Hand-over after the visit to the kitchen dealer

They want a freestanding household range: an induction cooktop over an electric oven. It replaces old ranges in fitted kitchens, and they expect to take 3,000 a year.

**The place**
- It goes into a 762 mm gap between counters and stands against the wall. Counter tops lie between 910 and 940 mm, and the cooktop must be set level with them.
- Depth from the wall, handle included: 850 mm at most.
- The wall needs cover to at least 110 mm above the cooktop.
- Supply is 240 V, 60 Hz, on a 50 A breaker.
- Two people bring it in and one pushes it home, so 165 kg at most.

**Cooking**
- Four pans at once, one with a 250 mm base, with at least 7 kW between them.
- An oven of at least 110 litres that bakes evenly on three levels. Each shelf pulls out 250 mm and then holds 10 kg spread over it without tipping.
- Boil-overs must not reach anything electrical.
- They like a plain front: the timer should be out of sight when nobody needs it.

**The door**
- Open, it may reach 550 mm beyond its shut face, because the aisles are narrow.
- It should take less than 40 N at the handle, anywhere in its swing.
- The open door must bear 200 N at the handle, and the range must not tip when someone leans on it.

**Cleaning**
- The oven must clean itself, glass and floor included, without chemicals.
- Nobody may get the door open while that is dangerous, even with a 200 N pull.
- The window's outer glass must stay below 80 °C meanwhile.

---

**What the brief settles**

The gap fixes the width, so each millimetre of insulation or hinge comes off the oven. The breaker gives 50 × 240 = 12,000 W. The hardest duty is cleaning, which heats the oven far beyond baking.

**Design decisions**

1. **Clean by heat, at about 450 °C.** Catalytic liners need less insulation, but they clean only coated walls, not glass or floor. The cavity is therefore 1 mm enamelled DC01 steel, seam welded, with stainless screws. Glass-fibre felt wraps it, 24 mm thick round the sides and about 35 mm behind.

2. **Divide 759 mm.** This leaves 1.5 mm beside each counter. Each side takes 62 mm: cavity wall, felt, a 1.5 mm inner side, 33 mm for the hinge and a 1.2 mm stainless skin. The cavity is 635 × 419 × 483 mm, or 128.5 litres.

3. **Put the generators under the coils.** Below the oven there is 82 mm of height, enough for units 42 mm high, but their leads would climb more than 700 mm past the hot cavity. They stand instead in a shallow box just under the coil plate. The oven's control board lies below, on a deck over a 45 mm air duct.

4. **Send cooktop air up.** The back stands about 5 mm off the wall, so warm air let out there would return to the inlets, and a front outlet would blow at the cook. A baffle turns the air into the riser, which also covers the wall. Its 58 top slots give 58 × 108 = 6,300 mm². Fresh air enters through the base and back. A separate fan blows through the duct under the deck and out over the door; oven fumes have their own flue.

5. **Let the cavity grow.** Its height alone gives 419 × 12×10⁻⁶ × 430 K = 2.2 mm. Element tails and sensor have at least 4 mm of room round them in the bulkhead, the fan shafts 4 mm in the cavity back, and the catalyst tube 3 mm in the duct floor. Felt fits closer round the tails and the sensor.

6. **Two fans, 340 mm apart.** One central fan would sit 317 mm from each side wall; these sit 147 mm from the nearer one. Each has a 1,250 W ring element. Bake adds 3,000 W and broil 3,800 W.

7. **Balance a drop-down door.** Door and handle weigh about 18 kg and pull with an estimated 50 N m when level. Without springs that is 50 / 0.48 m = 104 N at the handle. Two springs of 6.1 N/mm act through slotted links. Open, they give 2 × 605 N × 35 mm = 42 N m, so the door stays down. Shut, they give 2 × 220 N × 24 mm = 10.6 N m, which presses the gasket and needs about 22 N to overcome. Dampers slow the end of the closing swing. Hinge plates, arms and links are 5 mm S355.

8. **Lock it with a motor.** A 3 mm steel hook swings through the frame and behind a 2 mm strike plate in the door liner. It moves only when a switch reports the door shut. The liner is 1.5 mm thick, and a folded lip stiffens it there.

9. **Cool the window.** There are three 4 mm panes. Room air enters the door's bottom edge, rises through a channel at least 7.5 mm deep behind the outer pane and leaves at the top.

10. **Hold drawn racks down.** Wire rails lie at seven heights, 53 mm apart. A raised guard at the rear of each rack runs 2 mm under the rail above, so the top rail carries no rack. Racks draw 280 mm. With 110 N spread over a rack, 74 N overhangs at a mean 135 mm. Two 7 mm side rods then see 74 × 135 / (2 × 33.7) = 148 MPa, against 355.

11. **Share the current.** Four zones of 1,400, 2,100, 2,100 and 2,600 W make 8,200 W; the oven's elements make 9,300 W. Together they exceed the breaker, so the boards ration power: the oven's board reports what it switches on, and the zones get only the rest of the 12,000 W. A two-pole cut-out guards the oven against overheating.

12. **Hide the timer.** A 132 × 74 mm zinc panel turns half a turn under a finger and shows its display. Disc springs hold it by friction, so it needs no motor. Two knobs set mode and temperature.

13. **Stand on feet and castors.** Levelling feet in front and castors behind, all on M12 stems, set the glass from 909 to 944 mm. A floor bracket hooks over one castor's fork. The fork stays at floor level, so the bracket works at every height.

**Making 3,000 a year**

- Chassis, side panels, cavity and covers: cut flat and folded, with relieved corners and inside radii of one thickness, or 6 mm in the cavity's long corners. Cavity parts are enamelled after welding.
- Door skin and fascia: pressed, because each has a sunk field; holes follow forming.
- Hinge parts and hook: cut from plate and zinc plated. Shoulder rivets: cold headed.
- Racks: bent wire, resistance welded and plated.
- Standoffs, bezels and turning panel: zinc die castings, with draft and cored backs.
- Knobs: moulded polycarbonate, 2.5 mm walls.
- Handle bar and door posts: sawn and drilled tube.
- Felt: die cut.
- Bought: glass, coils, generators, elements, motors, dampers, relay, cut-out, feet and castors.

**Order of assembly**

1. Fit feet and castors to the base.
2. Weld and enamel the cavity and frame, wrap them, and lower them onto the base.
3. Add rear felt, bulkhead, inner sides and duct.
4. Fit the fan motors from behind, then impellers, elements, lamps, baffle, oven floor, guides and racks through the door opening.
5. Add the deck with its control board and wire the oven, then fit hinges, side panels and gasket.
6. Slide the finished door onto its arms and fit two keeper screws.
7. Add the control panel and the cooktop module.
8. Close the back; add riser and skirt. Fix the floor bracket in the kitchen.

**Check against the brief**

- 762 mm gap: met, 759 mm.
- Cooktop level at 910 to 940 mm: met, 909 to 944 mm.
- Depth: met, 754 mm from rear screw heads to handle.
- Wall cover: met, 129 mm above the glass.
- Mass: met, 148 kg.
- Four pans, 250 mm base, 7 kW: met with the oven off, with a largest zone of 279 mm and 8.2 kW. While the oven heats, the zones get only what it leaves of the 12 kW. With all its elements on that is 12,000 − 9,300 = 2,700 W, well short of 7 kW. The dealer must still be asked whether 7 kW is needed then too; if so, the boards must hold the oven to 5,000 W.
- 50 A: to be tested. It rests on the boards' software, which is still to be written.
- Oven volume: met, 128.5 litres.
- Even baking on three levels: to be tested.
- Shelf travel: met, 280 mm. The 10 kg load is to be tested; the sum holds only for a spread load.
- Boil-overs: to be tested. A bonded silicone edge seals the glass.
- Timer out of sight: met.
- Door reach: met, 494 mm.
- Handle force: to be tested; estimated at 31 N at most, with friction. Up to 1.22 × 9.81 × 0.255 / 0.48 = 6.4 N of that comes from the liner that the lock needs, which weighs about 1.2 kg more than a 1 mm one.
- 200 N on the open door: to be tested. At 220 N, shared evenly and with the door's weight, each arm sees about 78 N m / 566 mm³ = 138 MPa at its pivot hole.
- Tipping: to be tested with the floor bracket fitted.
- Self-cleaning: to be tested, with the felt's temperature under the bake tray measured. The bake element's half duty also rests on the software still to be written.
- 200 N on the locked door: to be tested. The liner is the weak piece. At 1 mm it would see an estimated 143 MPa under 220 N, against about 170 MPa after firing, and that margin of 1.2 is too thin for a lock. At 1.5 mm it sees about 143 / 1.5 = 95 MPa. Heat weakens the steel further, so before release it must be pulled at cleaning heat. The oven board's software must also keep the lock closed until the sensor shows that the oven has cooled; that part isn't written yet.
- Outer glass below 80 °C: to be tested. The estimate of 70 °C is for an air channel of 8 mm, and the 1.5 mm liner leaves 7.5 mm.

I accept three trade-offs. The door shuts itself from below about 45 degrees. It seals only on a soft, hollow gasket. That one stays open: 1 mm of squeeze takes 2.19 m × 30 N/m × 0.253 m = 16.6 N m, and the springs give 10.6, so either a softer gasket must be found or a lighter squeeze proved tight. During cleaning the oven's board holds the bake element at half duty, to spare the felt under its tray.

design.py (build123d, millimetres) builds the pieces and their assembly, and ends with product, the parts list, where each made piece names the folder of its shop programs. Its other words: bodies: what moves as one, the first standing still; joins: how the copies of a body hold; joints: a tree, each at 0 in the pose drawn; flexible: thin and springy; stops: copies that meet at the end of a range; loops: pins that close a linkage; followers: pushed along until they touch; springs: their two ends; cables: drawn only; order: each copy with the way it comes from, and how far; show: about six seconds of the product at work; along: threaded on before the wire is fixed; beside: lies by the product; in_place: wound, tied or threaded where it sits; carries: the load of its use; yearly: how many are made in a year; spec: the ratings, loads, sizes and flows of such a product; turn: leaves its place by turning. Part 1 of 3:

FILE: design.py
"""Freestanding 30-inch induction range with riser.
Panels share one datum: the middle of the width, the front frame's face and the floor. Small parts have their own."""
import math
from itertools import pairwise

from build123d import *


# Body
WIDTH, HEIGHT, BASE_Z = 759, 911, 90
HALF = WIDTH / 2
DEPTH, FRONT, NOSE = 616, -51, -83  # back panel, door face and bullnose from the frame
SHEET, SKIN, STOUT, HEAVY, PLATE, THICK = 1, 1.2, 1.5, 2, 3, 4  # gauges
BEND, PRESS_R, FLANGE = 1, 2.4, 30  # inside radius in thicknesses, radius in a press tool, usual flange
PILOT, CLEAR = 3.2, 4.8  # holes for 4.2 tapping screws
REAR, SIDE_TOP, SIDE_SCREW_X = DEPTH - SHEET, 904, 360
INNER_X, BULKHEAD_Y, DECK_Z, DUCT_Z, EXHAUST_Z = 345, 520, 720, 675, 848
BAY_X = INNER_X - STOUT
FRAME_HALF, VENT_Z, VENT, VENT_X = 369, 709, (51, 7), (223.5, 299.5)
FRAME_HOLES = [(-345, 708, 5), (345, 708, 5), (-173, 705.5, 3.5), (-43.5, 705.5, 3.5)]
SKIRT_HALF, SKIRT_TOP = 376.5, 146
LEG_X, LEG_H, LEG_TOP, LEG_FOOT = 304, 76, 99, 84
LEG_Y, LEG_DEPTH, CASTOR_X, CASTOR_Y, CASTOR_D, CASTOR_H, STEM_TOP = 42, 68, 295, 565, 65, 72, 140
RISER_H, RISER_Y, TRIM_Z = 127, 590, 912
RISER_VENT, RISER_VENTS, RISER_PITCH = (17, 7), 58, 12.7
CORD_D, GLAND_D, CORD_X, CORD_Y, SHELF_Z, HATCH_Z = 24, 40, -180, 570, 185, 210  # a 50 A range cord in an M40 gland
# Oven
OVEN_W, OVEN_H, OVEN_D, OVEN_R, FLOOR_Z, FELT, BLANKET_Z = 635, 419, 483, 6, 229, 12, 198
OVEN_X, ROOF_Z, OVEN_Z, OVEN_Y = OVEN_W / 2, FLOOR_Z + OVEN_H, FLOOR_Z + OVEN_H / 2, STOUT + OVEN_D
TRAY_Z, DEFLECTOR_Z, PAN_X, TUBE_D, TUBE_Z, TAIL_Y = 207, 639, 265, 8, 10, 535
FAN_X, FAN_Z, RING_R, BAFFLE_Y, IMPELLER_Y = 170, 440, 85, 445, 478
LAP, WELL_X, WELL_Y, FLUE_X, FLUE = 16, 240, (25, 460), -298, (56, 39)  # seam of roof and sides, opening over the bake element, flue
GROWTH, CUT_OUT_D = 4, 6  # room for the hot cavity to move against the cool chassis, the cut-out's stem
LEVEL_PITCH, RAILS = 53, 7  # the top rail carries no rack: it holds down the one below
LEVELS = [258 + LEVEL_PITCH * k for k in range(RAILS)]
RACK_LEVELS, GRIP_TILTS = [LEVELS[1], LEVELS[2], LEVELS[4]], [0, 0, -45]
RACK_WIRES, WIRE_PITCH, WIRE_D, ROD_D, RAIL_D, GRIP_D = 23, 25.4, 3, 7, 6, 5
DRAW, STOP_L = 280, 10
RACK_X, RACK_L, RAIL_X, POST_Y, POST_Z, KEYHOLE = 310, 402, 293, (30, 420), (241, 590), 9
RACK_Y = BAFFLE_Y - RACK_L - ROD_D / 2
RAIL_DROP, WIRE_RISE = (ROD_D + RAIL_D) / 2, (ROD_D + WIRE_D) / 2
# Door
DOOR_HALF, DOOR_BOTTOM, DOOR_TOP = 378, 161, 698
WINDOW, WINDOW_R, WINDOW_Z, BEVEL, BEVEL_DEPTH = (488, 259), 13, 438, 23, 5
BADGE, BADGE_Z = (157, 44), 225
BAR_D, BAR_Y, BAR_Z, STANDOFF_X, STANDOFF_W, STANDOFF_R, STANDOFF_ROOT = 38, -109.5, 665, 326.5, 44, 23.5, 25
BAR_WALL, SOCKET, BAR_SCREWS, PLUG_D, PLUG_L = 2, 38, (12, 26), 33, 30
SKIN_EDGE, LINER_Y, GLASS, PANE, SEAL, SPACER = -13, -10, 4, (530, 300), 2, 8
DOOR_FELT, SHIELD, OUTER_Y, HEEL = 10, (322, 210), -40, 12  # felt, half sizes of its cover, outer pane, the liner's slanted foot
TOP_LIP = (320, -45, 12)  # half length, front and height of the lip that stiffens the liner over the lock
DOOR_IN, SKIN_NOTCH = LINER_Y - STOUT, PRESS_R + SKIN + 0.5
PANE_Y = [DOOR_IN - SEAL, DOOR_IN - SEAL - GLASS - SPACER, OUTER_Y]
RETAINER_Y = PANE_Y[1] - GLASS - SEAL
DOOR_VENT, DOOR_VENTS, DOOR_PITCH, INLET_Y, OUTLET_Y = (70, 7), 8, 80, -42.5, -18  # air rises behind the skin and the outer pane
# Hinge and lock
PIVOT, CRANK, CRANK_ANGLE, OPEN, LIFT_OFF = (-32, 185), 45, 32, 90, 60
HINGE_T, PIN_D, SPIGOT_D, WASHER, PLAY, GUIDE_Y, LINK_L, EYE = 5, 14, 12, 1, 0.4, 70, 150, 6
SPRING_D, SPRING_WIRE, SPRING_COILS, SPRING_FREE, SPRING_L, HOOK_SEAT = 27, 4.5, 60, 315, 351, 0.3  # lengths between the hooks' wire centres, which sit off the eyes' centres
HINGE_LOW, HINGE_END, LUG, DAMPER_Z, DAMPER_L, DAMPER_STROKE, BLOCK_R = 141, 555, 124, 164, 64, 14, 27
PLATE_X = INNER_X + HINGE_T
ARM_X = PLATE_X + WASHER
LINK_X = ARM_X + HINGE_T + WASHER
TAIL, TAIL_OPEN = [Vector(PIVOT) + Vector(CRANK, 0).rotate(Axis.Z, CRANK_ANGLE + a) for a in (0, OPEN)]
GUIDE, SPRING_X, SPRING_Y = Vector(GUIDE_Y, TAIL.Y), LINK_X + HINGE_T / 2, TAIL.X + LINK_L + HOOK_SEAT
ARM_HOLE, PLATE_HOLE = [Vector(PIVOT) + Vector(BLOCK_R, 0).rotate(Axis.Z, CRANK_ANGLE + a) for a in (0, LIFT_OFF)]  # in line for a 5 mm blocking pin
POST, POST_R, DOOR_POST, ARM_TOP, KEEPER_Z, HINGE_NOTCH = (10, 30), 2.5, (225, 640), 375, 300, (341, 367, 155, 245)
POST_X, ARM_Y = ARM_X + HINGE_T / 2, DOOR_IN - SHEET - POST[1] / 2
LATCH_X, LATCH_Y, LATCH_Z, SHANK, STRIKE_SLOT = -108, 34, 682, 4, (46, 7)
STRIKE = Pos(LATCH_X + 1 + STRIKE_SLOT[0] / 2, DOOR_IN, LATCH_Z + PLATE / 2)
# Control panel
FASCIA_Z, CHIN_Z, NOSE_Z, KNOB_X, KNOB_Z, BUTTON_X = 722, 852, 869, 184, 779, 110
BEZEL_D, BEZEL_TOP_D, BEZEL_H, KNOB_D, KNOB_H, GRIP_W = 76, 65, 26, 60, 34, 24
PANEL, PANEL_R, RECESS, RECESS_DEPTH = (132, 74), 5, 5, 3.5
READOUT, READOUT_Y, READOUT_Z = (20, 10, 4), 23.5, 20
KNOB_LIFT, WALL, SHAFT_D, SHAFT_FLAT, HUB = 19, 2.5, 6, 4.5, 5.5
DRUM_H, DRUM_AXIS, STOP_R, CHEEK_X, LEAD_BUSH = 21, 12, 12, 67.5, (3.6, 4.5)
DRUM_Y, DRUM_END = FRONT + RECESS_DEPTH + DRUM_AXIS, PANEL[0] / 2 + 0.2
# Cooktop
GLASS_W, GLASS_Y = 753, (2, 588)
ZONES = {"Small": [(14, 165, 152)], "Medium": [(-218, 165, 203), (-218, 408, 203)], "Large": [(174, 408, 279)]}
BOX_X, BOX_Y, BOX_Z, COIL_Z, RAIL_Y = 344, (4, 588), 838, 890, (2, 604)
GENERATOR, TOUCH_BOARD, OVEN_BOARD, BOARD_T = (270, 260, 42), (250, 66), (290, 120), 1.6

UP, DOWN, FORE, AFT, RIGHT, LEFT = Rot(), Rot(Y=180), Rot(X=90), Rot(X=-90), Rot(Y=90), Rot(Y=-90)
LOW = (Align.CENTER, Align.CENTER, Align.MIN)
HIGH = (Align.CENTER, Align.CENTER, Align.MAX)


def facing(way, *points):
    """Places whose z axis points one way."""
    return [Pos(*p) * way for p in points]


def paired(way, *points):
    """The same, with their mirror images on the left."""
    other = LEFT if way is RIGHT else RIGHT if way is LEFT else way
    return facing(way, *points) + facing(other, *[(-x, y, z) for x, y, z in points])


def on(places, *points):
    """Points of a part, for each of its places."""
    return [place * Pos(*p) for place in places for p in points]


def corners(w, h, z):
    return [(x * w / 2, y * h / 2, z) for x in (-1, 1) for y in (-1, 1)]


# Where the hidden units sit
FEET = paired(UP, (LEG_X, LEG_Y, 0))
CASTORS = paired(UP, (CASTOR_X, CASTOR_Y, 0))
BAKE, BROIL = Pos(0, 0, TRAY_Z), Pos(0, 0, DEFLECTOR_Z) * DOWN
RINGS = paired(FORE, (FAN_X, OVEN_Y, FAN_Z))
MOTORS = paired(AFT, (FAN_X, BULKHEAD_Y + SHEET, FAN_Z))
LAMPS = paired(FORE, (262, OVEN_Y, 612))
SENSOR, PROBE = Pos(-120, OVEN_Y, 603) * FORE, Pos(OVEN_X, 110, 598) * LEFT
CATALYST = Pos(-288, 240, ROOF_Z) * DOWN
CUT_OUT, TERMINALS, EARTH = facing(AFT, *[(x, BULKHEAD_Y + SHEET, z) for x, z in [(120, 603), (CORD_X, 255), (-100, 255)]])
EARTHS = [EARTH, Pos(-274, OVEN_Y + SHEET, 112) * AFT, Pos(-130, 560, BOX_Z) * DOWN]  # chassis, cavity, cooktop
GLAND, CORD_HOLE = Pos(CORD_X, CORD_Y, SHELF_Z) * DOWN, Pos(CORD_X + 12, CORD_Y, BASE_Z)
DOOR_SWITCH, DECK_GROMMET = Pos(318, 0, 685) * FORE, Pos(310, 70, DECK_Z)
DAMPERS = paired(RIGHT, (PLATE_X, TAIL.X + LUG + 5 + DAMPER_L / 2, DAMPER_Z))
HANGERS = paired(LEFT, *[(OVEN_X, y, z) for y in POST_Y for z in POST_Z])
CLIPS = [Pos(0, RETAINER_Y - SHEET, WINDOW_Z) * FORE * Rot(Z=a) * Pos(x, half / 2 + SEAL)
         for a, x, half in [(0, -180, PANE[1]), (0, 180, PANE[1]), (180, -180, PANE[1]), (180, 180, PANE[1]), (90, 0, PANE[0]), (270, 0, PANE[0])]]
LATCH, BLOWER, SUPPLY, LINE_RELAY = facing(UP, *[(x, y, DECK_Z + SHEET) for x, y in [(LATCH_X, LATCH_Y), (-190, 360), (-30, 440), (180, 488)]])
OVEN_PCB, TOUCH_PCB = Pos(180, 400, DECK_Z + 10), Pos(205, 70, COIL_Z + 10 - PLATE)
GENERATORS = paired(UP, (170, 330, BOX_Z + SHEET))
GROMMETS = paired(UP, (60, 545, BOX_Z)) + facing(UP, (0, 66, BOX_Z))
LEADS = [(x, y) if y < 200 else (x + 32, y + 78) for size in ZONES.values() for x, y, _ in size]  # the rear coils' leads drop behind the generators
COIL_GROMMETS = facing(UP, *[(x, y, COIL_Z - PLATE) for x, y in [(62, 70), *LEADS]])
GROMMET_SIZES = {"Grommet": (25, 19, SHEET, 30), "Coil grommet": (20, 15, PLATE, 22), "Side grommet": (20, 15, STOUT, 25), "Cord grommet": (56, 48, HEAVY, 64)}  # hole, bore, panel, lips
STUDS = paired(FORE, (250, BOX_Y[0] + SHEET, 880))
KNOBS, BUTTON = paired(FORE, (KNOB_X, FRONT, KNOB_Z)), Pos(BUTTON_X, FRONT, KNOB_Z) * FORE
DRUM = Pos(0, FRONT + RECESS_DEPTH, KNOB_Z) * AFT
PIVOTS = paired(RIGHT, (DRUM_END, DRUM_Y, KNOB_Z))
RACKS = [Pos(0, RACK_Y, z) for z in RACK_LEVELS]
FLIP = [Pos(), Rot(Y=180)]  # a piece that serves on both sides is turned over
OVEN_PCB_HOLES = [(x, y, 0) for x in (-139, -46, 46, 139) for y in (-54, 54)]
TOUCH_PCB_HOLES = corners(238, 54, 0)
RING_HOLES = [(99 * math.cos(math.radians(a)), 99 * math.sin(math.radians(a)), STOUT) for a in (90, 210, 330)]
STRAP_HOLES = [(x, y, STOUT) for x in (-180, 180) for y in (130, 330)]
GASKET_PINS = [*[(47 * k, side * (OVEN_H / 2 + 10), 0) for k in range(-6, 7) for side in (-1, 1)],
               *[(side * (OVEN_W / 2 + 10), 53 * k, 0) for k in range(-3, 4) for side in (-1, 1)], *corners(OVEN_W + 9, OVEN_H + 9, 0)]
GASKET = Pos(0, 0, OVEN_Z) * FORE
RING_LEGS, ELEMENT_LEGS = [(x, -RING_R + 1, 0) for x in (-12, 12)], (-25, 25)
# Terminals and plugs, in each board's own frame
RELAYS = {name: (x, 37) for name, x in {"broil": -132, "bake": -92, "left ring": -76, "right ring": -60, "cooling": 4, "lock": 20, "unlock": 36, "fans": 52, "lamps": 68, "lamp return": 86}.items()}
LINES_IN, FUSES, FUSED_OUT = [(-44, 17), (134, 17)], [(-21.75, 17), (112.25, 17)], [(-14, 37), (102, 37)]  # line 1, line 2
PLUGS = {name: (x, -52) for name, x in {"supply": -116, "sensor": -100, "probe": -84, "mode": -66, "heat": -30, "read-out": -12, "button": 8, "lock": 27,
                                        "door": 60, "cooktop": 77, "display": 97, "line relay": 116}.items()}
TOUCH_GAP = HEIGHT - GLASS - TOUCH_PCB.position.Z - BOARD_T - 0.1
TOUCH_PLUGS = {"oven": (-118, 14), "left": (-118, 0), "right": (-118, -14)}


def ears(pitch, z):
    return [(-pitch / 2, 0, z), (pitch / 2, 0, z)]


# Tapping screws by joint, at the face under the head
SCREWS = {
    "frame": facing(FORE, *[(x, 0, 108) for x in (-250, 0, 250)]),
    "oven feet": paired(UP, (290, 502, BASE_Z + HEAVY + SHEET)),
    "base": paired(RIGHT, *[(INNER_X, y, 108) for y in (40, 270, 500)]),
    "bulkhead": paired(RIGHT, *[(INNER_X, 536, z) for z in (132, 430, 700)]),
    "deck": paired(RIGHT, *[(INNER_X, y, 733) for y in (40, 480)]),
    "deck front": paired(FORE, (200, 0, 733)),
    "duct": paired(RIGHT, *[(INNER_X, y, DUCT_Z - 11) for y in (60, 440)]),
    "motors": on(MOTORS, *ears(80, HEAVY)),
    "rear units": on([CUT_OUT], *ears(60, SHEET)) + on([TERMINALS], *ears(80, PLATE)),
    "shelf": on([Pos(CORD_X, BULKHEAD_Y + SHEET, SHELF_Z + 35) * AFT], *ears(60, HEAVY)),
    "latch": on([LATCH], *ears(60, SHEET)),
    "deck units": on([BLOWER], *corners(105, 105, 4)) + on([SUPPLY], *ears(78, SHEET)) + on([LINE_RELAY], *ears(66, HEAVY)),
    "sides": paired(FORE, *[(SIDE_SCREW_X, 0, z) for z in (125, 420, 640)]),
    "posts": paired(AFT, *[(POST_X, LINER_Y, z) for z in (395, 505, 615)]),
    "skin top": paired(AFT, (STANDOFF_X + 19, LINER_Y, 682)),
    "skin bottom": facing(DOWN, *[(x, -30, DOOR_BOTTOM) for x in (-280, 0, 280)]),
    "cradle": paired(DOWN, (45, -28, FASCIA_Z)),
    "controls": paired(AFT, *[(SIDE_SCREW_X, STOUT + SKIN, z) for z in (770, 870)]),
    "generators": on(GENERATORS, *ears(GENERATOR[0] + 20, HEAVY)),
    "rails": paired(RIGHT, *[(BOX_X + SHEET, sum(RAIL_Y) / 2 + y, 875) for y in (-200, 200)]),
    "cooktop": paired(UP, (365, RAIL_Y[1] - 7, SIDE_TOP + SHEET)),
    "back": paired(AFT, *[(364, DEPTH, z) for z in (150, 500, 850)], (150, DEPTH, 108)),
    "exhaust": facing(AFT, *[(x, DEPTH, EXHAUST_Z - 12) for x in (-250, 0, 250)]),
    "cover": on([Pos(-160, DEPTH + SHEET, HATCH_Z) * AFT], *ears(190, 0)),
    "riser": facing(DOWN, *[(x, 604, TRIM_Z) for x in (-300, 0, 300)]),
    "trim": facing(AFT, *[(x, DEPTH + SKIN, 892) for x in (-300, 0, 300)]),
    "skirt": facing(DOWN, *[(x, 16, BASE_Z - SKIN) for x in (-220, 0, 220)]),
}
OVEN_SCREWS = {  # these take the heat of cleaning, and are stainless
    "bake": on([BAKE], *STRAP_HOLES),
    "floor": paired(UP, *[(WELL_X + 12, y, FLOOR_Z + SHEET) for y in (100, 370)]),
    "broil": on([BROIL], *STRAP_HOLES),
    "tray": paired(UP, *[(279, y, FLOOR_Z) for y in (70, 400)]),
    "deflector": paired(DOWN, *[(254, y, ROOF_Z - SHEET) for y in (70, 420)]),
    "rings": on(RINGS, *RING_HOLES),
    "baffle": paired(FORE, *[(270, OVEN_Y - SHEET, z) for z in (265, 575)]),
    "sensor": on([SENSOR], *ears(26, SHEET)),
    "catalyst": on([CATALYST * Rot(Z=90)], *ears(56, SHEET)),
    "retainer": paired(AFT, *[(200, LINER_Y, WINDOW_Z + z) for z in (-166, 166)]),
}
HINGE_SCREWS = {
    "plates": paired(RIGHT, *[(PLATE_X, y, HINGE_LOW + 12) for y in (35, 500)]),
    "dampers": on(DAMPERS, *ears(28, STOUT)),
    "keepers": paired(RIGHT, (POST_X + POST[0] / 2, ARM_Y, KEEPER_Z)),
}
KEY_HOLES = paired(RIGHT, (DOOR_HALF, ARM_Y, KEEPER_Z))  # way in to the screws that keep the door on its arms
HANDLE_SCREWS = paired(AFT, *[(STANDOFF_X + x, FRONT + SKIN + HEAVY, BAR_Z) for x in BAR_SCREWS])


# Features that many pieces use
def holes(d, *places, reach=5):
    """Holes at places, or at the screws of named joints."""
    with Locations(*[p for group in places for p in ((SCREWS | OVEN_SCREWS)[group] if isinstance(group, str) else group)]):
        Hole(d / 2, reach)


def block(x, y, z, mode=Mode.ADD):
    """A box between two values on each axis."""
    with Locations((min(x), min(y), min(z))):
        Box(*[abs(b - a) for a, b in (x, y, z)], align=Align.MIN, mode=mode)


def folded(plane, span, t, *line, r=None):
    """Sheet metal: a bent section in a plane, drawn along the outside of its first bend and extruded over a span."""
    line, r, way = [Vector(p) for p in line], r or BEND * t, sum(plane.z_dir)
    runs = [(b - a).normalized() for a, b in pairwise(line)]
    turns = [math.copysign(1, a.cross(b).Z) for a, b in pairwise(runs)]
    inward = [run.rotate(Axis.Z, 90 * turns[0]) for run in runs]
    back = [p + (a + b) * t / (1 + a.dot(b)) for p, a, b in zip(line, inward[:1] + inward, inward + inward[-1:])]
    with BuildPart() as sheet:
        with BuildSketch(plane.offset(way * span[0])):
            Polygon(*line, *reversed(back), align=None)
        extrude(amount=span[1] - span[0], dir=plane.z_dir * way)
        bends = [(q, p) if turn == turns[0] else (p, q) for p, q, turn in zip(line[1:], back[1:], turns)]
        for side, radius in zip(zip(*bends), (r, r + t)):  # inside, then outside
            middles = [plane.from_local_coords((p.X, p.Y, way * sum(span) / 2)) for p in side]
            fillet([e for e in sheet.edges() if any((e.center() - m).length < 0.01 for m in middles)], radius)
    return sheet.part


def mirrored(*half):
    """A line and its mirror image across x = 0."""
    return [*half, *[(-p[0], *p[1:]) for p in reversed(half)]]


def bent_wire(d, radius, line):
    with BuildPart() as wire:
        with BuildLine() as path:
            FilletPolyline(line, radius=radius)
        with BuildSketch(Plane(line[0], z_dir=Vector(line[1]) - Vector(line[0]))):
            Circle(d / 2)
        sweep(path=path.wire())
    return wire.part


def turned(*profile):
    """A round part from its radii and heights."""
    with BuildPart() as part:
        with BuildSketch(Plane.XZ):
            Polygon(*profile, align=None)
        revolve(axis=Axis.Z)
    return part.part


def ring(bore, outside, height):
    return turned((bore / 2, 0), (outside / 2, 0), (outside / 2, height), (bore / 2, height))


def slab(size, t, r, window=None, window_r=WINDOW_R):
    """A flat plate with round corners, and a window if one is given."""
    with BuildPart() as part:
        with BuildSketch():
            RectangleRounded(*size, r)
            if window:
                RectangleRounded(*window, window_r, mode=Mode.SUBTRACT)
        extrude(amount=t)
    return part.part


def slots(plane, size, grid, rotation=0):
    """A field of vent slots."""
    with BuildPart() as field:
        with BuildSketch(plane):
            with GridLocations(*grid):
                SlotOverall(*size, rotation=rotation)
        extrude(amount=4, both=True)
    return field.part


def flatted(d, flat, length):
    """A shaft with one flat."""
    with BuildPart() as shaft:
        Cylinder(d / 2, length, align=LOW)
        block((-d, d), (flat - d / 2, d), (0, length), Mode.SUBTRACT)
    return shaft.part


# Body
def make_base():
    top, gap = BASE_Z + FLANGE, 3 * HEAVY
    with BuildPart() as base:
        add(folded(Plane.YZ, (gap - BAY_X, BAY_X - gap), HEAVY, (STOUT, top), (STOUT, BASE_Z), (REAR, BASE_Z), (REAR, top)))
        add(folded(Plane.XZ, (STOUT + gap, REAR - gap), HEAVY, *mirrored((BAY_X, top), (BAY_X, BASE_Z))))
        holes(PILOT, "frame", "oven feet", "base", "back", "skirt")
        holes(13, on(FEET + CASTORS, (0, 0, BASE_Z)))
        holes(GROMMET_SIZES["Cord grommet"][0], [CORD_HOLE])
        add(slots(Plane((65, 568, BASE_Z)), (70, 10), (17, 0, 21, 1), 90), mode=Mode.SUBTRACT)  # cooling air inlet
    return base.part


def make_foot_plate():  # spreads a foot's load to the base's flanges
    with BuildPart() as plate:
        add(slab((70, 70), THICK, 5))
        holes(13, [UP])
    return plate.part


def make_inner_side():
    with BuildPart() as side:
        block((BAY_X, INNER_X), (STOUT, BULKHEAD_Y + FLANGE), (BASE_Z + HEAVY, DECK_Z + 22))
        holes(CLEAR, "base", "bulkhead", "deck", "duct")
        holes(3.7, HINGE_SCREWS["plates"], HINGE_SCREWS["dampers"], reach=10)
        holes(20, facing(RIGHT, (INNER_X, GUIDE.X, GUIDE.Y)))  # room for the rivet's head
        holes(20, [PROBE * Pos(0, 0, -2 * FELT)])
    return side.part


def rear_openings(reach, gap=1):
    """What passes from the oven to the back: element tails, sensor, the cut-out's stem, and the fan shafts with room for the cavity to grow."""
    tails = facing(AFT, *[(x, OVEN_Y, z) for x in ELEMENT_LEGS for z in (TRAY_Z + TUBE_Z, DEFLECTOR_Z - TUBE_Z)])
    holes(TUBE_D + 2 * gap, tails, on(RINGS, *RING_LEGS), [SENSOR, CUT_OUT], reach=reach)
    holes(16, RINGS, reach=reach)

def make_bulkhead():
    with BuildPart() as wall:
        add(folded(Plane.XY, (BASE_Z + FLANGE + 2, DECK_Z + 22), SHEET, *mirrored((BAY_X, BULKHEAD_Y + FLANGE), (BAY_X, BULKHEAD_Y))))
        holes(PILOT, "bulkhead", "motors", "rear units", "shelf")
        holes(5, [EARTH])
        holes(36, LAMPS, reach=40)
        rear_openings(40, GROWTH)
    return wall.part

def make_deck():  # carries the electronics and roofs the exhaust duct
    top, gap = DECK_Z + 22, 3 * SHEET
    with BuildPart() as deck:
        add(folded(Plane.YZ, (gap - BAY_X, BAY_X - gap), SHEET, (STOUT, top), (STOUT, DECK_Z), (BULKHEAD_Y, DECK_Z), (BULKHEAD_Y, top)))
        add(folded(Plane.XZ, (STOUT + gap, BULKHEAD_Y - gap), SHEET, *mirrored((BAY_X, top), (BAY_X, DECK_Z))))
        holes(PILOT, "deck", "deck front", "deck units", reach=6)
        holes(4.2, on([OVEN_PCB], *OVEN_PCB_HOLES), reach=12)
        holes(CLEAR, "latch")
        holes(13, [LATCH])
        holes(115, [BLOWER])
        holes(GROMMET_SIZES["Grommet"][0], [DECK_GROMMET])
    return deck.part


def make_duct_floor():  # keeps the cooling air off the felt
    with BuildPart() as floor:
        add(folded(Plane.XZ, (STOUT, OVEN_Y - 4), SHEET, *mirrored((BAY_X, DUCT_Z - 20), (BAY_X, DUCT_Z))))
        block((3 - BAY_X, BAY_X - 3), (STOUT, BULKHEAD_Y), (DUCT_Z - SHEET, DUCT_Z))
        holes(PILOT, "duct")
        holes(34, [CATALYST], reach=30)  # its tube moves with the hot cavity
    return floor.part


def make_flue():  # leads the oven's fumes from the catalyst to the outer left vent slot, apart from the cooling air
    x, top, end, gap = FLUE[0] / 2, FLUE[1], CATALYST.position.Y + 25, 3 * SHEET
    with BuildPart() as flue:
        add(folded(Plane.XZ, (STOUT, end - gap), SHEET, *mirrored((x + 13, 0), (x, 0), (x, top))))
        add(folded(Plane.YZ, (gap - x, x - gap), SHEET, (end - 20, top + SHEET), (end, top + SHEET), (end, 0)))
        block((0.2 - x, x - 0.2), (end - SHEET, end), (0, top - gap))  # the end tucks in between the walls
        for side in (-1, 1):
            block((side * x, side * (x + SHEET)), (end - gap, end), (gap, top - gap))
    return flue.part


def make_exhaust_baffle():  # turns the generators' warm air up into the riser
    x, low = BOX_X - 0.5, EXHAUST_Z - SHEET
    with BuildPart() as baffle:
        add(folded(Plane.YZ, (3 - x, x - 3), SHEET, (BOX_Y[1] + 0.5, EXHAUST_Z), (REAR, EXHAUST_Z), (REAR, EXHAUST_Z - 22)))
        add(folded(Plane.XZ, (RISER_Y + 1, REAR - 3), SHEET, *mirrored((x, TRIM_Z - 1), (x, low))))
        holes(PILOT, "exhaust")
    return baffle.part


def make_cord_bracket():  # holds the gland high, so that the cord has room to bend
    y = BULKHEAD_Y + SHEET
    with BuildPart() as bracket:
        add(folded(Plane.YZ, (CORD_X - 40, CORD_X + 40), HEAVY, (y, SHELF_Z + 45), (y, SHELF_Z), (CORD_Y + 32, SHELF_Z)))
        holes(GLAND_D + 0.3, [GLAND])
        holes(CLEAR, "shelf")
    return bracket.part


def make_right_side():
    gap, lip = 3 * SKIN, 25
    with BuildPart() as side:
        add(folded(Plane.XY, (BASE_Z + gap, SIDE_TOP - gap), SKIN, (HALF - FLANGE, STOUT), (HALF, STOUT), (HALF, REAR), (HALF - FLANGE, REAR)))
        add(folded(Plane.XZ, (STOUT + gap, REAR - gap), SKIN, (HALF - lip, BASE_Z), (HALF, BASE_Z), (HALF, SIDE_TOP), (HALF - lip, SIDE_TOP)))
        block(HINGE_NOTCH[:2], (0, 5), HINGE_NOTCH[2:], Mode.SUBTRACT)
        holes(PILOT, "sides", "back", "cooktop")
        holes(CLEAR, "controls")
    return side.part


def make_left_side():
    return mirror(make_right_side(), Plane.YZ)


def make_back_panel():
    with BuildPart() as back:
        block((3 - HALF, HALF - 3), (REAR, DEPTH), (BASE_Z, SIDE_TOP))
        block((-240, -80), (REAR, DEPTH), (HATCH_Z - 75, HATCH_Z + 75), Mode.SUBTRACT)  # way in to the gland and the terminal block
        add(slots(Plane((0, REAR, 690), z_dir=(0, 1, 0), x_dir=(1, 0, 0)), (60, 6), (75, 16, 8, 3)), mode=Mode.SUBTRACT)  # more air inlets
        holes(CLEAR, "back", "exhaust")
        holes(PILOT, "cover", "trim")
    return back.part


def make_terminal_cover():
    with BuildPart() as cover:
        add(slab((210, 170), SHEET, 5))
        holes(CLEAR, facing(UP, *ears(190, 0)))
    return cover.part


def make_anti_tip_bracket():  # screwed to the floor; its lip lies over a castor's fork, which stays at floor level as the range is raised
    back, top = CASTOR_D / 2 + 4.5 + THICK, CASTOR_H + 1 + THICK
    with BuildPart() as bracket:
        add(folded(Plane.YZ, (-45, 45), THICK, (-75, 0), (back, 0), (back, top), (-12, top)))
        block((-20, 20), (-75, 20), (0, THICK), Mode.SUBTRACT)  # way in for the wheel
        block((-11, 11), (-12, 10), (top - THICK, top), Mode.SUBTRACT)  # and for the stem
        holes(6.6, paired(UP, (33, -28, 0)))
    return bracket.part


def chimney():
    """The slots by which the cooktop's air passes through the rear trim into the riser."""
    for x in (-150, 150):
        add(slots(Plane((x, RISER_Y + 14, TRIM_Z)), (60, 14), (70, 0, 4, 1)), mode=Mode.SUBTRACT)


def make_skirt():
    low, gap = BASE_Z - SKIN, 3 * SKIN
    with BuildPart() as skirt:
        add(folded(Plane.YZ, (gap - SKIRT_HALF, SKIRT_HALF - gap), SKIN, (-5, SKIRT_TOP), (FRONT, SKIRT_TOP), (FRONT, low), (26, low)))
        add(folded(Plane.XY, (low + gap, SKIRT_TOP - gap), SKIN, *mirrored((SKIRT_HALF, -1), (SKIRT_HALF, FRONT))))
        holes(CLEAR, "skirt")
    return skirt.part


def make_leg_cover():
    front, lean = -LEG_DEPTH / 2, math.atan2((LEG_TOP - LEG_FOOT) / 2, LEG_H)
    edge = Plane((LEG_FOOT / 2, front, 0), x_dir=(math.cos(lean), 0, -math.sin(lean)), z_dir=(math.sin(lean), 0, math.cos(lean)))
    with BuildPart() as cover:
        add(folded(Plane.XY, (-2, LEG_H - 3), SKIN, (-12, 0), (0, 0), (0, LEG_DEPTH)).moved(edge.location))
        mirror(about=Plane.YZ)
        block((5 - LEG_FOOT / 2, LEG_FOOT / 2 - 5), (front, front + SKIN), (0, LEG_H))
        block((-LEG_TOP, LEG_TOP), (front, -front), (LEG_H - 3 * SKIN, LEG_H + 5), Mode.SUBTRACT)
        add(folded(Plane.YZ, (-FLANGE, FLANGE), SKIN, (front, LEG_H - 8), (front, LEG_H), (20, LEG_H)))
        split(bisect_by=Plane.XY.offset(1))
        holes(13, [Pos(0, 0, LEG_H)])
    return cover.part


def make_rear_trim():
    with BuildPart() as trim:
        add(folded(Plane.YZ, (-HALF, HALF), SKIN, (RISER_Y - 4, TRIM_Z + SKIN), (DEPTH + SKIN, TRIM_Z + SKIN), (DEPTH + SKIN, 882)))
        holes(CLEAR, "riser", "trim")
        chimney()
    return trim.part


def make_riser():
    low, gap = TRIM_Z + SKIN, 3 * SKIN
    with BuildPart() as riser:
        add(folded(Plane.YZ, (gap - HALF, HALF - gap), SKIN, (DEPTH, low), (RISER_Y, low), (RISER_Y, low + RISER_H), (DEPTH, low + RISER_H)))
        add(folded(Plane.XY, (low + gap, low + RISER_H - gap), SKIN, *mirrored((HALF, DEPTH), (HALF, RISER_Y))))
        holes(PILOT, "riser")
        chimney()
        add(slots(Plane((0, RISER_Y + 14.5, low + RISER_H)), RISER_VENT, (RISER_PITCH, 0, RISER_VENTS, 1), 90), mode=Mode.SUBTRACT)
    return riser.part


# Oven
def make_front_frame():
    with BuildPart() as frame:
        with BuildSketch(Plane.XZ):
            Polygon(*mirrored((FRAME_HALF, BASE_Z + HEAVY), (FRAME_HALF, SIDE_TOP - 1)), align=None)
            with Locations((0, OVEN_Z)):
                RectangleRounded(OVEN_W, OVEN_H, OVEN_R, mode=Mode.SUBTRACT)
            with Locations((0, 800)):
                RectangleRounded(600, 100, 10, mode=Mode.SUBTRACT)  # room for the controls
            with Locations([(side * x, VENT_Z) for side in (-1, 1) for x in VENT_X]):
                SlotOverall(*VENT, mode=Mode.SUBTRACT)
            with Locations([(x, LATCH_Z + 2) for x in (-170, 0, 85, 170, 260)]):  # more outlets behind the door
                SlotOverall(70, 16, mode=Mode.SUBTRACT)
        extrude(amount=-STOUT)
        for x, z, d in FRAME_HOLES:
            holes(d, facing(FORE, (x, 0, z)))
        for side in (-1, 1):
            block((side * HINGE_NOTCH[0], side * HALF), (0, STOUT), HINGE_NOTCH[2:], Mode.SUBTRACT)
        block((LATCH_X + SHANK, LATCH_X + 56), (0, STOUT), (LATCH_Z - 2, LATCH_Z + PLATE + 2), Mode.SUBTRACT)
        holes(CLEAR, "frame", "deck front", "sides", "controls")
        holes(5.5, STUDS, reach=7)
        holes(3.2, on([GASKET], *GASKET_PINS))
        holes(10.5, [DOOR_SWITCH])
    return frame.part


def end_flanges(x, z, out, length):
    """A cavity wall's laps for welding: outward on the frame, inward on the back. x, z: the middle of its inner face."""
    out = Vector(out)
    for y, back, way, width in ((STOUT, 1, out, 18), (OVEN_Y, -1, -out, 12)):
        place = Plane(Vector(x, y, z) + out * SHEET * (back < 0), x_dir=Vector(0, back, 0).cross(way), z_dir=way).location
        with Locations(place):
            block((-length / 2 - SHEET, length / 2 + SHEET), (0, 3 * SHEET), (0, SHEET), Mode.SUBTRACT)  # reliefs
        add(place * folded(Plane.YZ, (-length / 2, length / 2), SHEET, (5, 0), (0, 0), (0, width)))


def make_cavity_wrap():  # floor and sides
    x, low, high = OVEN_X + SHEET, FLOOR_Z + 22, ROOF_Z - FLANGE - 3
    with BuildPart() as wrap:
        add(folded(Plane.XZ, (STOUT, OVEN_Y), SHEET, *mirrored((x, ROOF_Z - FLANGE + LAP), (x, FLOOR_Z - SHEET)), r=OVEN_R))
        end_flanges(0, FLOOR_Z, (0, 0, -1), OVEN_W - 44)
        for side in (-1, 1):
            end_flanges(side * OVEN_X, (low + high) / 2, (side, 0, 0), high - low)
        with Locations((0, sum(WELL_Y) / 2, FLOOR_Z - SHEET)):
            add(slab((2 * WELL_X, WELL_Y[1] - WELL_Y[0]), SHEET, 5), mode=Mode.SUBTRACT)
        holes(CLEAR, "tray")
        holes(PILOT, "floor")
        holes(4.3, HANGERS)
        holes(10.5, [PROBE])
        holes(5, on([GASKET], *GASKET_PINS), reach=3)
    return wrap.part


def make_oven_floor():  # a spill tray that lifts out, for changing the bake element
    x, front, rear, top, gap = WELL_X + 25, WELL_Y[0] - 12, WELL_Y[1] + 12, FLOOR_Z + 8, 3 * SHEET
    with BuildPart() as floor:
        add(folded(Plane.YZ, (gap - x, x - gap), SHEET, (front, top), (front, FLOOR_Z), (rear, FLOOR_Z), (rear, top)))
        add(folded(Plane.XZ, (front + gap, rear - gap), SHEET, *mirrored((x, top), (x, FLOOR_Z))))
        holes(CLEAR, "floor")
    return floor.part


def make_cavity_roof():  # laps over the sides
    x = OVEN_X + 2 * SHEET
    with BuildPart() as roof:
        add(folded(Plane.XZ, (STOUT, OVEN_Y), SHEET, *mirrored((x, ROOF_Z - FLANGE), (x, ROOF_Z + SHEET)), r=OVEN_R))
        end_flanges(0, ROOF_Z, (0, 0, 1), OVEN_W - 28)
        holes(PILOT, "deflector", "catalyst")
        holes(29, [CATALYST])
        holes(5, on([GASKET], *GASKET_PINS), reach=3)
    return roof.part


def make_cavity_back():  # its two legs stand on the base
    foot = BASE_Z + HEAVY
    with BuildPart() as back:
        add(folded(Plane.YZ, (-OVEN_X - 4, OVEN_X + 4), SHEET, (OVEN_Y, ROOF_Z + 4), (OVEN_Y, foot), (OVEN_Y + FLANGE, foot)))
        block((-260, 260), (OVEN_Y, BULKHEAD_Y), (foot, FLOOR_Z - 4), Mode.SUBTRACT)
        holes(CLEAR, "oven feet")
        holes(PILOT, "rings", "baffle", "sensor")
        holes(35.5, LAMPS)
        holes(5, EARTHS[1:2])  # earth stud, kept free of enamel
        rear_openings(40)
        holes(CUT_OUT_D + 2 * GROWTH, [CUT_OUT], reach=40)  # its stem stays with the bulkhead
    return back.part


# The blankets are layers of needled glass-fibre felt
def wrapped(layer, side):
    """Half a turn round the cavity and the bake tray; the layers' seams are staggered."""
    out, seam = layer * FELT, (2 * layer - 3) * FELT
    x, low, high = side * (OVEN_X + SHEET + out), BLANKET_Z - out, ROOF_Z + SHEET + out
    with BuildPart() as blanket:
        add(folded(Plane.XZ, (STOUT + SHEET, OVEN_Y), FELT, (seam, low), (x, low), (x, high), (seam, high), r=out))
        holes(30, [CATALYST], reach=30)
        holes(30 if layer == 1 else 10, [PROBE], reach=30)  # room for the nut, then snug, to shield the grommet
    return blanket.part


def make_inner_left_blanket():
    return wrapped(1, -1)


def make_inner_right_blanket():
    return wrapped(1, 1)


def make_outer_left_blanket():
    return wrapped(2, -1)


def make_outer_right_blanket():
    return wrapped(2, 1)


def make_rear_blanket():
    with BuildPart() as blanket:
        block((-BAY_X, BAY_X), (OVEN_Y + SHEET, OVEN_Y + SHEET + FELT), (BLANKET_Z - 2 * FELT, ROOF_Z + SHEET + 2 * FELT))
        holes(42, LAMPS, reach=40)
        rear_openings(40, 0)  # snug, against fumes
    return blanket.part


def make_door_blanket():
    with BuildPart() as blanket:
        add(slab((2 * SHIELD[0] - 4, 2 * SHIELD[1] - 4), DOOR_FELT, 5, (PANE[0] + 7, PANE[1] + 7), 2))
        holes(8, [Pos(p.position.X, p.position.Z - WINDOW_Z) for p in OVEN_SCREWS["retainer"]], reach=DOOR_FELT)
    return blanket.part


def make_gasket():
    with BuildPart() as gasket:
        add(slab((OVEN_W + 32, OVEN_H + 32), -LINER_Y * 1.11, 25, (OVEN_W + 8, OVEN_H + 8)))
        fillet(gasket.faces().sort_by(Axis.Z)[-1].edges(), 4)
        with Locations(GASKET_PINS):
            add(turned((0, 0), (1.5, 0), (1.5, -STOUT), (2.1, -STOUT), (1, -5), (0, -5)))
    return gasket.part


def make_bake_tray():
    with BuildPart() as tray:
        add(folded(Plane.XZ, (40, OVEN_Y - 2), SHEET, *mirrored((PAN_X + 25, FLOOR_Z - SHEET), (PAN_X, FLOOR_Z - SHEET), (PAN_X, TRAY_Z))))
        holes(PILOT, "tray", "bake")
    return tray.part


def make_broil_deflector():
    low = DEFLECTOR_Z + SHEET
    with BuildPart() as deflector:
        add(folded(Plane.XZ, (45, 455), SHEET, *mirrored((PAN_X, ROOF_Z), (PAN_X - 22, ROOF_Z), (PAN_X - 30, low))))
        add(folded(Plane.YZ, (-228, 228), SHEET, (60, low), (40, low), (25, low - 20)))  # front lip
        holes(CLEAR, "deflector")
        holes(PILOT, "broil")
    return deflector.part


def make_baffle():
    face, x = BAFFLE_Y + SHEET, 285
    with BuildPart() as baffle:
        add(folded(Plane.YZ, (-x, x), SHEET, (OVEN_Y, 585), (OVEN_Y, 565), (face, 545), (face, 295), (OVEN_Y, 275), (OVEN_Y, 255)))
        add(folded(Plane.XY, (300, 540), SHEET, *mirrored((x + 3, OVEN_Y - 1), (x + 3, BAFFLE_Y))))
        for side in (-1, 1):  # the air leaves through slotted sides that keep fingers out
            add(slots(Plane((side * (x + 3), BAFFLE_Y + 20, 420), x_dir=(0, 1, 0), z_dir=(1, 0, 0)), (28, 8), (0, 12, 1, 19)), mode=Mode.SUBTRACT)
        for fan in RINGS:
            add(slots(Plane(fan * Pos(0, 0, OVEN_Y - face)), (34, 7), (13, 41, 10, 3), 90), mode=Mode.SUBTRACT)
        holes(CLEAR, "baffle")
    return baffle.part


def make_impeller():
    with BuildPart() as arm:
        add(folded(Plane.YZ, (44, 70), SHEET, (-8, 0), (10, 0), (10, 22)))
        block((0, 70), (-8, 7), (0, SHEET))
    with BuildPart() as impeller:
        Cylinder(34, SHEET, align=LOW)
        with PolarLocations(0, 6):
            add(arm.part)
        add(flatted(6.2, 5.2, SHEET), mode=Mode.SUBTRACT)
    return impeller.part


# Wires: diameter, bend radius, centre line
GUARD_H = LEVEL_PITCH - RAIL_DROP - (RAIL_D + GRIP_D) / 2 - 2  # passes 2 under the rail above
WIRES = {
    "rack_frame": (ROD_D, 12, [(0.1, RACK_L, 0), *mirrored((RACK_X, RACK_L, 0), (RACK_X, 0, 0)), (-0.1, RACK_L, 0)]),
    "rack_wire": (WIRE_D, WIRE_RISE, [(0, RACK_L + 2, WIRE_RISE), (0, -WIRE_RISE, WIRE_RISE), (0, -WIRE_RISE, -6)]),
    "rack_grip": (GRIP_D, 10, mirrored((185, 0, 0), (148, 0, 0), (124, -12, 0))),
    "rack_guard": (GRIP_D, 10, mirrored((RACK_X, 0, ROD_D / 2), (RACK_X, 0, GUARD_H))),
    "guide_rail": (RAIL_D, 10, [(x, y * (POST_Y[1] - POST_Y[0]) / 2, 0) for x, y in [(OVEN_X - 0.5, -1), (RAIL_X, -1), (RAIL_X, 1), (OVEN_X - 0.5, 1)]]),
}


def make_rack_frame():
    return bent_wire(*WIRES["rack_frame"])


def make_rack_wire():
    return bent_wire(*WIRES["rack_wire"])


def make_rack_grip():
    return bent_wire(*WIRES["rack_grip"])


def make_rack_guard():
    return bent_wire(*WIRES["rack_guard"])


def make_guide_rail():
    return bent_wire(*WIRES["guide_rail"])


def make_rack_bar():
    with BuildPart() as bar:
        Cylinder(ROD_D / 2, 2 * RACK_X - ROD_D, rotation=(0, 90, 0))
    return bar.part


def make_rack_stop():  # meets the rail's front leg; the rack is lifted over it to come out
    with BuildPart() as stop:
        Cylinder(ROD_D / 2, STOP_L, rotation=(0, 90, 0))
    return stop.part


def make_guide_post():  # hangs on two shoulder screws, by a keyhole above and a fork below
    low, high = POST_Z
    with BuildPart() as post:
        with BuildSketch(Plane.YZ):
            with Locations((0, low - 4)):
                RectangleRounded(16, high - low + 14, 2, align=(Align.CENTER, Align.MIN))
            for top in (low + 0.5, high - 0.25):
                SlotCenterPoint((0, top - KEYHOLE / 2), (0, top), 6.5, mode=Mode.SUBTRACT)
        extrude(amount=HEAVY)
        holes(11, facing(RIGHT, (0, 0, high - KEYHOLE)))
        holes(RAIL_D + 0.2, facing(RIGHT, *[(0, 0, z - RAIL_DROP) for z in LEVELS]))
    return post.part


# Door
def hollow(size, r, slope, depth, inset, z):
    """The sunk field that a press leaves in a front face; inset gives the sheet's far side."""
    grow = 2 * inset * math.tan(math.atan2(depth, slope) / 2)
    with BuildPart() as field:
        for y, more in ((FRONT + inset, 2 * slope), (FRONT + inset + depth, 0)):
            with BuildSketch(Plane((0, y, z), x_dir=(1, 0, 0), z_dir=(0, -1, 0))):
                RectangleRounded(size[0] + more + grow, size[1] + more + grow, r + (more * (r > 2) + grow) / 2)
        loft()
    return field.part


def skin_form(inset, back):
    """The outside (inset 0) or inside of the door skin, as a solid."""
    with BuildPart() as form:
        block((inset - DOOR_HALF, DOOR_HALF - inset), (FRONT + inset, back), (DOOR_BOTTOM + inset, DOOR_TOP - inset))
        fillet(form.edges().filter_by(lambda e: e.center().Y < back - 1), PRESS_R + SKIN - inset)
        add(hollow((WINDOW[0] - 2, WINDOW[1] - 2), 2, BEVEL + 1, BEVEL_DEPTH, inset, WINDOW_Z), mode=Mode.SUBTRACT)
    return form.part


# Cuts in the skin's flanges, between values of x, y and z: the way in for the hinges, and the air's inlets
BOTTOM_FLANGE, TOP_FLANGE = (DOOR_BOTTOM - 1, DOOR_BOTTOM + SKIN_NOTCH), (DOOR_TOP - SKIN_NOTCH, DOOR_TOP + 1)
SKIN_CUTS = [((side * HINGE_NOTCH[0], side * HALF), (FRONT + SKIN_NOTCH, 0), BOTTOM_FLANGE) for side in (-1, 1)]
INLETS = [((k - (DOOR_VENTS - 1) / 2) * DOOR_PITCH, INLET_Y) for k in range(DOOR_VENTS)]

def make_door_skin():
    with BuildPart() as skin:
        add(skin_form(0, SKIN_EDGE))
        add(skin_form(SKIN, SKIN_EDGE), mode=Mode.SUBTRACT)
        with Locations(Pos(0, SKIN_EDGE, WINDOW_Z) * FORE):
            add(slab(WINDOW, 50, WINDOW_R), mode=Mode.SUBTRACT)
        for side in (-1, 1):  # open corners
            for flange in (BOTTOM_FLANGE, TOP_FLANGE):
                block((side * (DOOR_HALF - SKIN_NOTCH), side * HALF), (FRONT, 0), flange, Mode.SUBTRACT)
        block((-HINGE_NOTCH[0], HINGE_NOTCH[0]), (LINER_Y - HEEL, 0), (0, HEIGHT), Mode.SUBTRACT)  # room to swing below, the air's outlet above
        for cut in SKIN_CUTS:
            block(*cut, Mode.SUBTRACT)
        with Locations([(x, y, BOTTOM_FLANGE[0]) for x, y in INLETS]):
            add(slab(DOOR_VENT, SKIN_NOTCH, 3), mode=Mode.SUBTRACT)
        holes(CLEAR, "skin bottom")
        holes(5.5, HANDLE_SCREWS)
        holes(11, KEY_HOLES)
    return skin.part


def make_door_liner():
    x, low, high, gap = DOOR_HALF - SKIN - 0.3, DOOR_BOTTOM + SKIN, DOOR_TOP - SKIN - 0.3, 3 * STOUT
    half, front, lip = TOP_LIP
    with BuildPart() as liner:
        add(folded(Plane.YZ, (gap - x, x - gap), STOUT, (-34, high), (LINER_Y, high), (LINER_Y, low + HEEL), (LINER_Y - HEEL, low), (-37, low)))
        add(folded(Plane.YZ, (-half, half), STOUT, (OUTLET_Y, high), (front, high), (front, high - lip)))  # ends short of the handle brackets
        add(folded(Plane.XY, (low + HEEL + gap, high - gap), STOUT, *mirrored((x, -20), (x, LINER_Y))))
        add(slots(Plane((0, OUTLET_Y, high)), DOOR_VENT, (DOOR_PITCH, 0, DOOR_VENTS, 1)), mode=Mode.SUBTRACT)
        with Locations(Pos(0, 0, WINDOW_Z) * FORE):
            add(slab(WINDOW, 20, WINDOW_R), mode=Mode.SUBTRACT)
        for side in (-1, 1):
            block((side * HINGE_NOTCH[0], side * HALF), (FRONT, 0), (low, 230), Mode.SUBTRACT)
        with Locations(STRIKE * AFT):
            add(slab(STRIKE_SLOT, STOUT, 1), mode=Mode.SUBTRACT)
        holes(CLEAR, "retainer", "posts", "skin top")
        holes(PILOT, "skin bottom")
    return liner.part


POST_HOLES = {PILOT: [Pos(-POST_X, -ARM_Y - STOUT - SHEET) * p for p in SCREWS["posts"][:3]], 3.9: [Pos(0, 0, KEEPER_Z) * Pos(POST[0] / 2) * RIGHT]}


def make_door_post():  # a tube that stiffens the door and is the pocket for a hinge arm
    with BuildPart() as post:
        with Locations((0, 0, DOOR_POST[0])):
            add(slab(POST, DOOR_POST[1] - DOOR_POST[0], POST_R, (POST[0] - 2 * HEAVY, POST[1] - 2 * HEAVY), POST_R - HEAVY))
        for d, places in POST_HOLES.items():
            holes(d, places, reach=POST[0])
    return post.part


def make_door_shield():  # covers the felt and walls the air channel; its wings lie under the posts
    (x, z), face = SHIELD, RETAINER_Y - SHEET
    with BuildPart() as shield:
        add(folded(Plane.XY, (3 - z, z - 3), SHEET, *mirrored((POST_X + 8, DOOR_IN), (x, DOOR_IN), (x, RETAINER_Y))))
        add(folded(Plane.YZ, (3 - x, x - 3), SHEET, (DOOR_IN - 3, z), (face, z), (face, -z), (DOOR_IN - 3, -z)))
        with Locations(Pos(0, RETAINER_Y) * FORE):
            add(slab((PANE[0] + 7, PANE[1] + 7), SHEET, 1), mode=Mode.SUBTRACT)
        holes(CLEAR, [Pos(0, 0, -WINDOW_Z) * p for p in SCREWS["posts"]])
    return shield.part


def make_pane_clip():  # locates the outer pane
    return folded(Plane.YZ, (-15, 15), SHEET, (18, 0), (0, 0), (0, RETAINER_Y - OUTER_Y + GLASS))


def make_window_retainer():
    x, z, face = PANE[0] / 2 + SEAL + SHEET, PANE[1] / 2 + SEAL, RETAINER_Y
    with BuildPart() as retainer:
        add(folded(Plane.YZ, (3 - x, x - 3), SHEET, (DOOR_IN, z + 22), (DOOR_IN, z), (face, z), (face, -z), (DOOR_IN, -z), (DOOR_IN, -z - 22)))
        add(folded(Plane.XY, (3 - z, z - 3), SHEET, *mirrored((x, DOOR_IN - 3), (x, face - SHEET))))
        with Locations(Pos(0, face, 0) * FORE):
            add(slab((WINDOW[0] + 14, WINDOW[1] + 14), SHEET, WINDOW_R), mode=Mode.SUBTRACT)
        holes(PILOT, [Pos(0, 0, -WINDOW_Z) * p for p in OVEN_SCREWS["retainer"]])
    return retainer.part


def make_handle_bracket():  # takes the handle's pull from the skin to the liner
    skin, mid = FRONT + SKIN, sum(BAR_SCREWS) / 2
    with BuildPart() as bracket:
        add(folded(Plane.YZ, (-19, 19), HEAVY, (skin, 14), (skin, -18), (DOOR_IN, -18), (DOOR_IN, 25)))
        holes(5.5, facing(AFT, *[(x - mid, skin, 0) for x in BAR_SCREWS]))
        holes(11, facing(AFT, *[(x - mid, DOOR_IN, 0) for x in BAR_SCREWS]))
        holes(PILOT, facing(AFT, (0, DOOR_IN, SCREWS["skin top"][0].position.Z - BAR_Z)))
    return bracket.part


def make_handle_bar():
    with BuildPart() as bar:
        Cylinder(BAR_D / 2, 2 * (STANDOFF_X + SOCKET), rotation=(0, 90, 0))
        Cylinder(BAR_D / 2 - BAR_WALL, WIDTH, rotation=(0, 90, 0), mode=Mode.SUBTRACT)
        holes(5.5, paired(AFT, *[(STANDOFF_X + x, BAR_D / 2, 0) for x in BAR_SCREWS]))
    return bar.part


PLUG_HOLES = facing(AFT, *[(x - sum(BAR_SCREWS) / 2, PLUG_D / 2, 0) for x in BAR_SCREWS])


def make_bar_plug():  # the nut inside each end of the bar
    with BuildPart() as plug:
        Cylinder(PLUG_D / 2, PLUG_L, rotation=(0, 90, 0))
        holes(5, PLUG_HOLES, reach=PLUG_D)  # M5
    return plug.part


def standoff_socket(lead=1):
    """The drafted seat of the bar."""
    r = BAR_D / 2 + 0.05
    seat = turned((0, -lead), (r + (SOCKET + lead) / 100, -lead), (r, SOCKET + 0.5), (0, SOCKET + 0.5))
    return Pos(0, 0, FRONT - BAR_Y) * RIGHT * seat.fillet(0.5, seat.faces().sort_by(Axis.Z)[-1].edges())


def make_standoff():
    reach, root = FRONT - BAR_Y, STANDOFF_ROOT
    with BuildPart() as pocket:  # cored from the door's side, round the seat and a boss that the screws pass through
        with BuildSketch() as core:
            with Locations((STANDOFF_W / 2 - 0.5, 0)):
                Rectangle(STANDOFF_W - 7, 2 * root - 7)
            SlotCenterPoint((0, 0), (BAR_SCREWS[1], 0), 12, mode=Mode.SUBTRACT)
            fillet(core.vertices().filter_by(lambda v: v.X < 10 or abs(v.Y) > 10), 3)
        extrude(amount=reach - 5, taper=2)
        with Locations(Pos(0, 0, reach) * RIGHT):
            Cylinder(BAR_D / 2 + 3, STANDOFF_W, align=LOW, mode=Mode.SUBTRACT)
    with BuildPart() as standoff:
        with BuildSketch(Plane.YZ):
            with BuildLine():
                Polyline((-STANDOFF_R, reach), (-root, 0), (root, 0), (STANDOFF_R, reach))
                ThreePointArc((STANDOFF_R, reach), (0, reach + STANDOFF_R), (-STANDOFF_R, reach))
            make_face()
        extrude(amount=STANDOFF_W)
        with BuildSketch(Plane.XZ):  # draft on both ends
            Polygon((0, 0), (STANDOFF_W, 0), (STANDOFF_W - 1.5, 90), (1.5, 90), align=None)
        extrude(amount=root, both=True, mode=Mode.INTERSECT)
        fillet(standoff.faces().sort_by(Axis.X)[-1].edges().filter_by(lambda e: e.center().Z > 1), 9)
        add(pocket.part, mode=Mode.SUBTRACT)
        with BuildSketch():
            SlotCenterPoint((BAR_SCREWS[1] - 9.5, 0), (BAR_SCREWS[1], 0), 7.8)
        extrude(amount=reach - 5, taper=1.5, mode=Mode.SUBTRACT)
        add(standoff_socket(), mode=Mode.SUBTRACT)
    return standoff.part


def make_badge():
    return slab(BADGE, HEAVY, 1)


# Hinges and lock
def make_hinge_plate():
    y, z, top, strip, pad = *PIVOT, TAIL.Y + 15, HINGE_LOW + 24, DAMPER_Z + 22
    with BuildPart() as plate:
        with BuildSketch():
            Polygon((y - 14, z - 13.5), (4, z - 13.5), (20, HINGE_LOW), (HINGE_END, HINGE_LOW), (HINGE_END, top), (HINGE_END - 30, top), (HINGE_END - 30, strip),
                    (260, strip), (190, pad), (GUIDE_Y + 25, pad), (GUIDE_Y + 15, top), (GUIDE_Y - 17, top), (GUIDE_Y - 40, z + 13),
                    (y + 20, z + 13), (y + 7, PLATE_HOLE.Y + 8), (y - 9, PLATE_HOLE.Y + 8), (y - 14, z + 13), align=None)
            fillet(vertices().sort_by_distance((y - 14, z - 14))[0], 13)
            fillet(vertices().filter_by(lambda v: v.X > 0 or v.Y > z + 5), 4)
        extrude(amount=HINGE_T)
        holes(SPIGOT_D + 0.2, facing(UP, PIVOT, GUIDE))
        holes(5.3, facing(UP, PLATE_HOLE, *[(p.position.Y, p.position.Z) for joint in ("plates", "dampers") for p in HINGE_SCREWS[joint][:2]]))
    return plate.part


def make_hinge_arm():  # its blade slides into a door post, which stands on its shoulders
    seat, wide, blade = DOOR_POST[0], POST[1] / 2, POST[1] / 2 - HEAVY - 0.25
    across = Vector(0, -14).rotate(Axis.Z, CRANK_ANGLE)
    outline = mirrored((wide, seat), (blade, seat), (blade, ARM_TOP - 10), (blade - 3, ARM_TOP))
    with BuildPart() as arm:
        with BuildSketch():
            Polygon(*[(ARM_Y + y, z) for y, z in outline], (PIVOT[0] - 14, PIVOT[1]), Vector(PIVOT) + across, TAIL + across, TAIL + Vector(0, 14), align=None)
            with Locations(PIVOT, TAIL):
                Circle(14)
        extrude(amount=HINGE_T)
        holes(PIN_D + 0.3, facing(UP, PIVOT))
        holes(SPIGOT_D + 0.2, facing(UP, TAIL))
        holes(5.3, facing(UP, ARM_HOLE, (ARM_Y, KEEPER_Z)))
    return arm.part
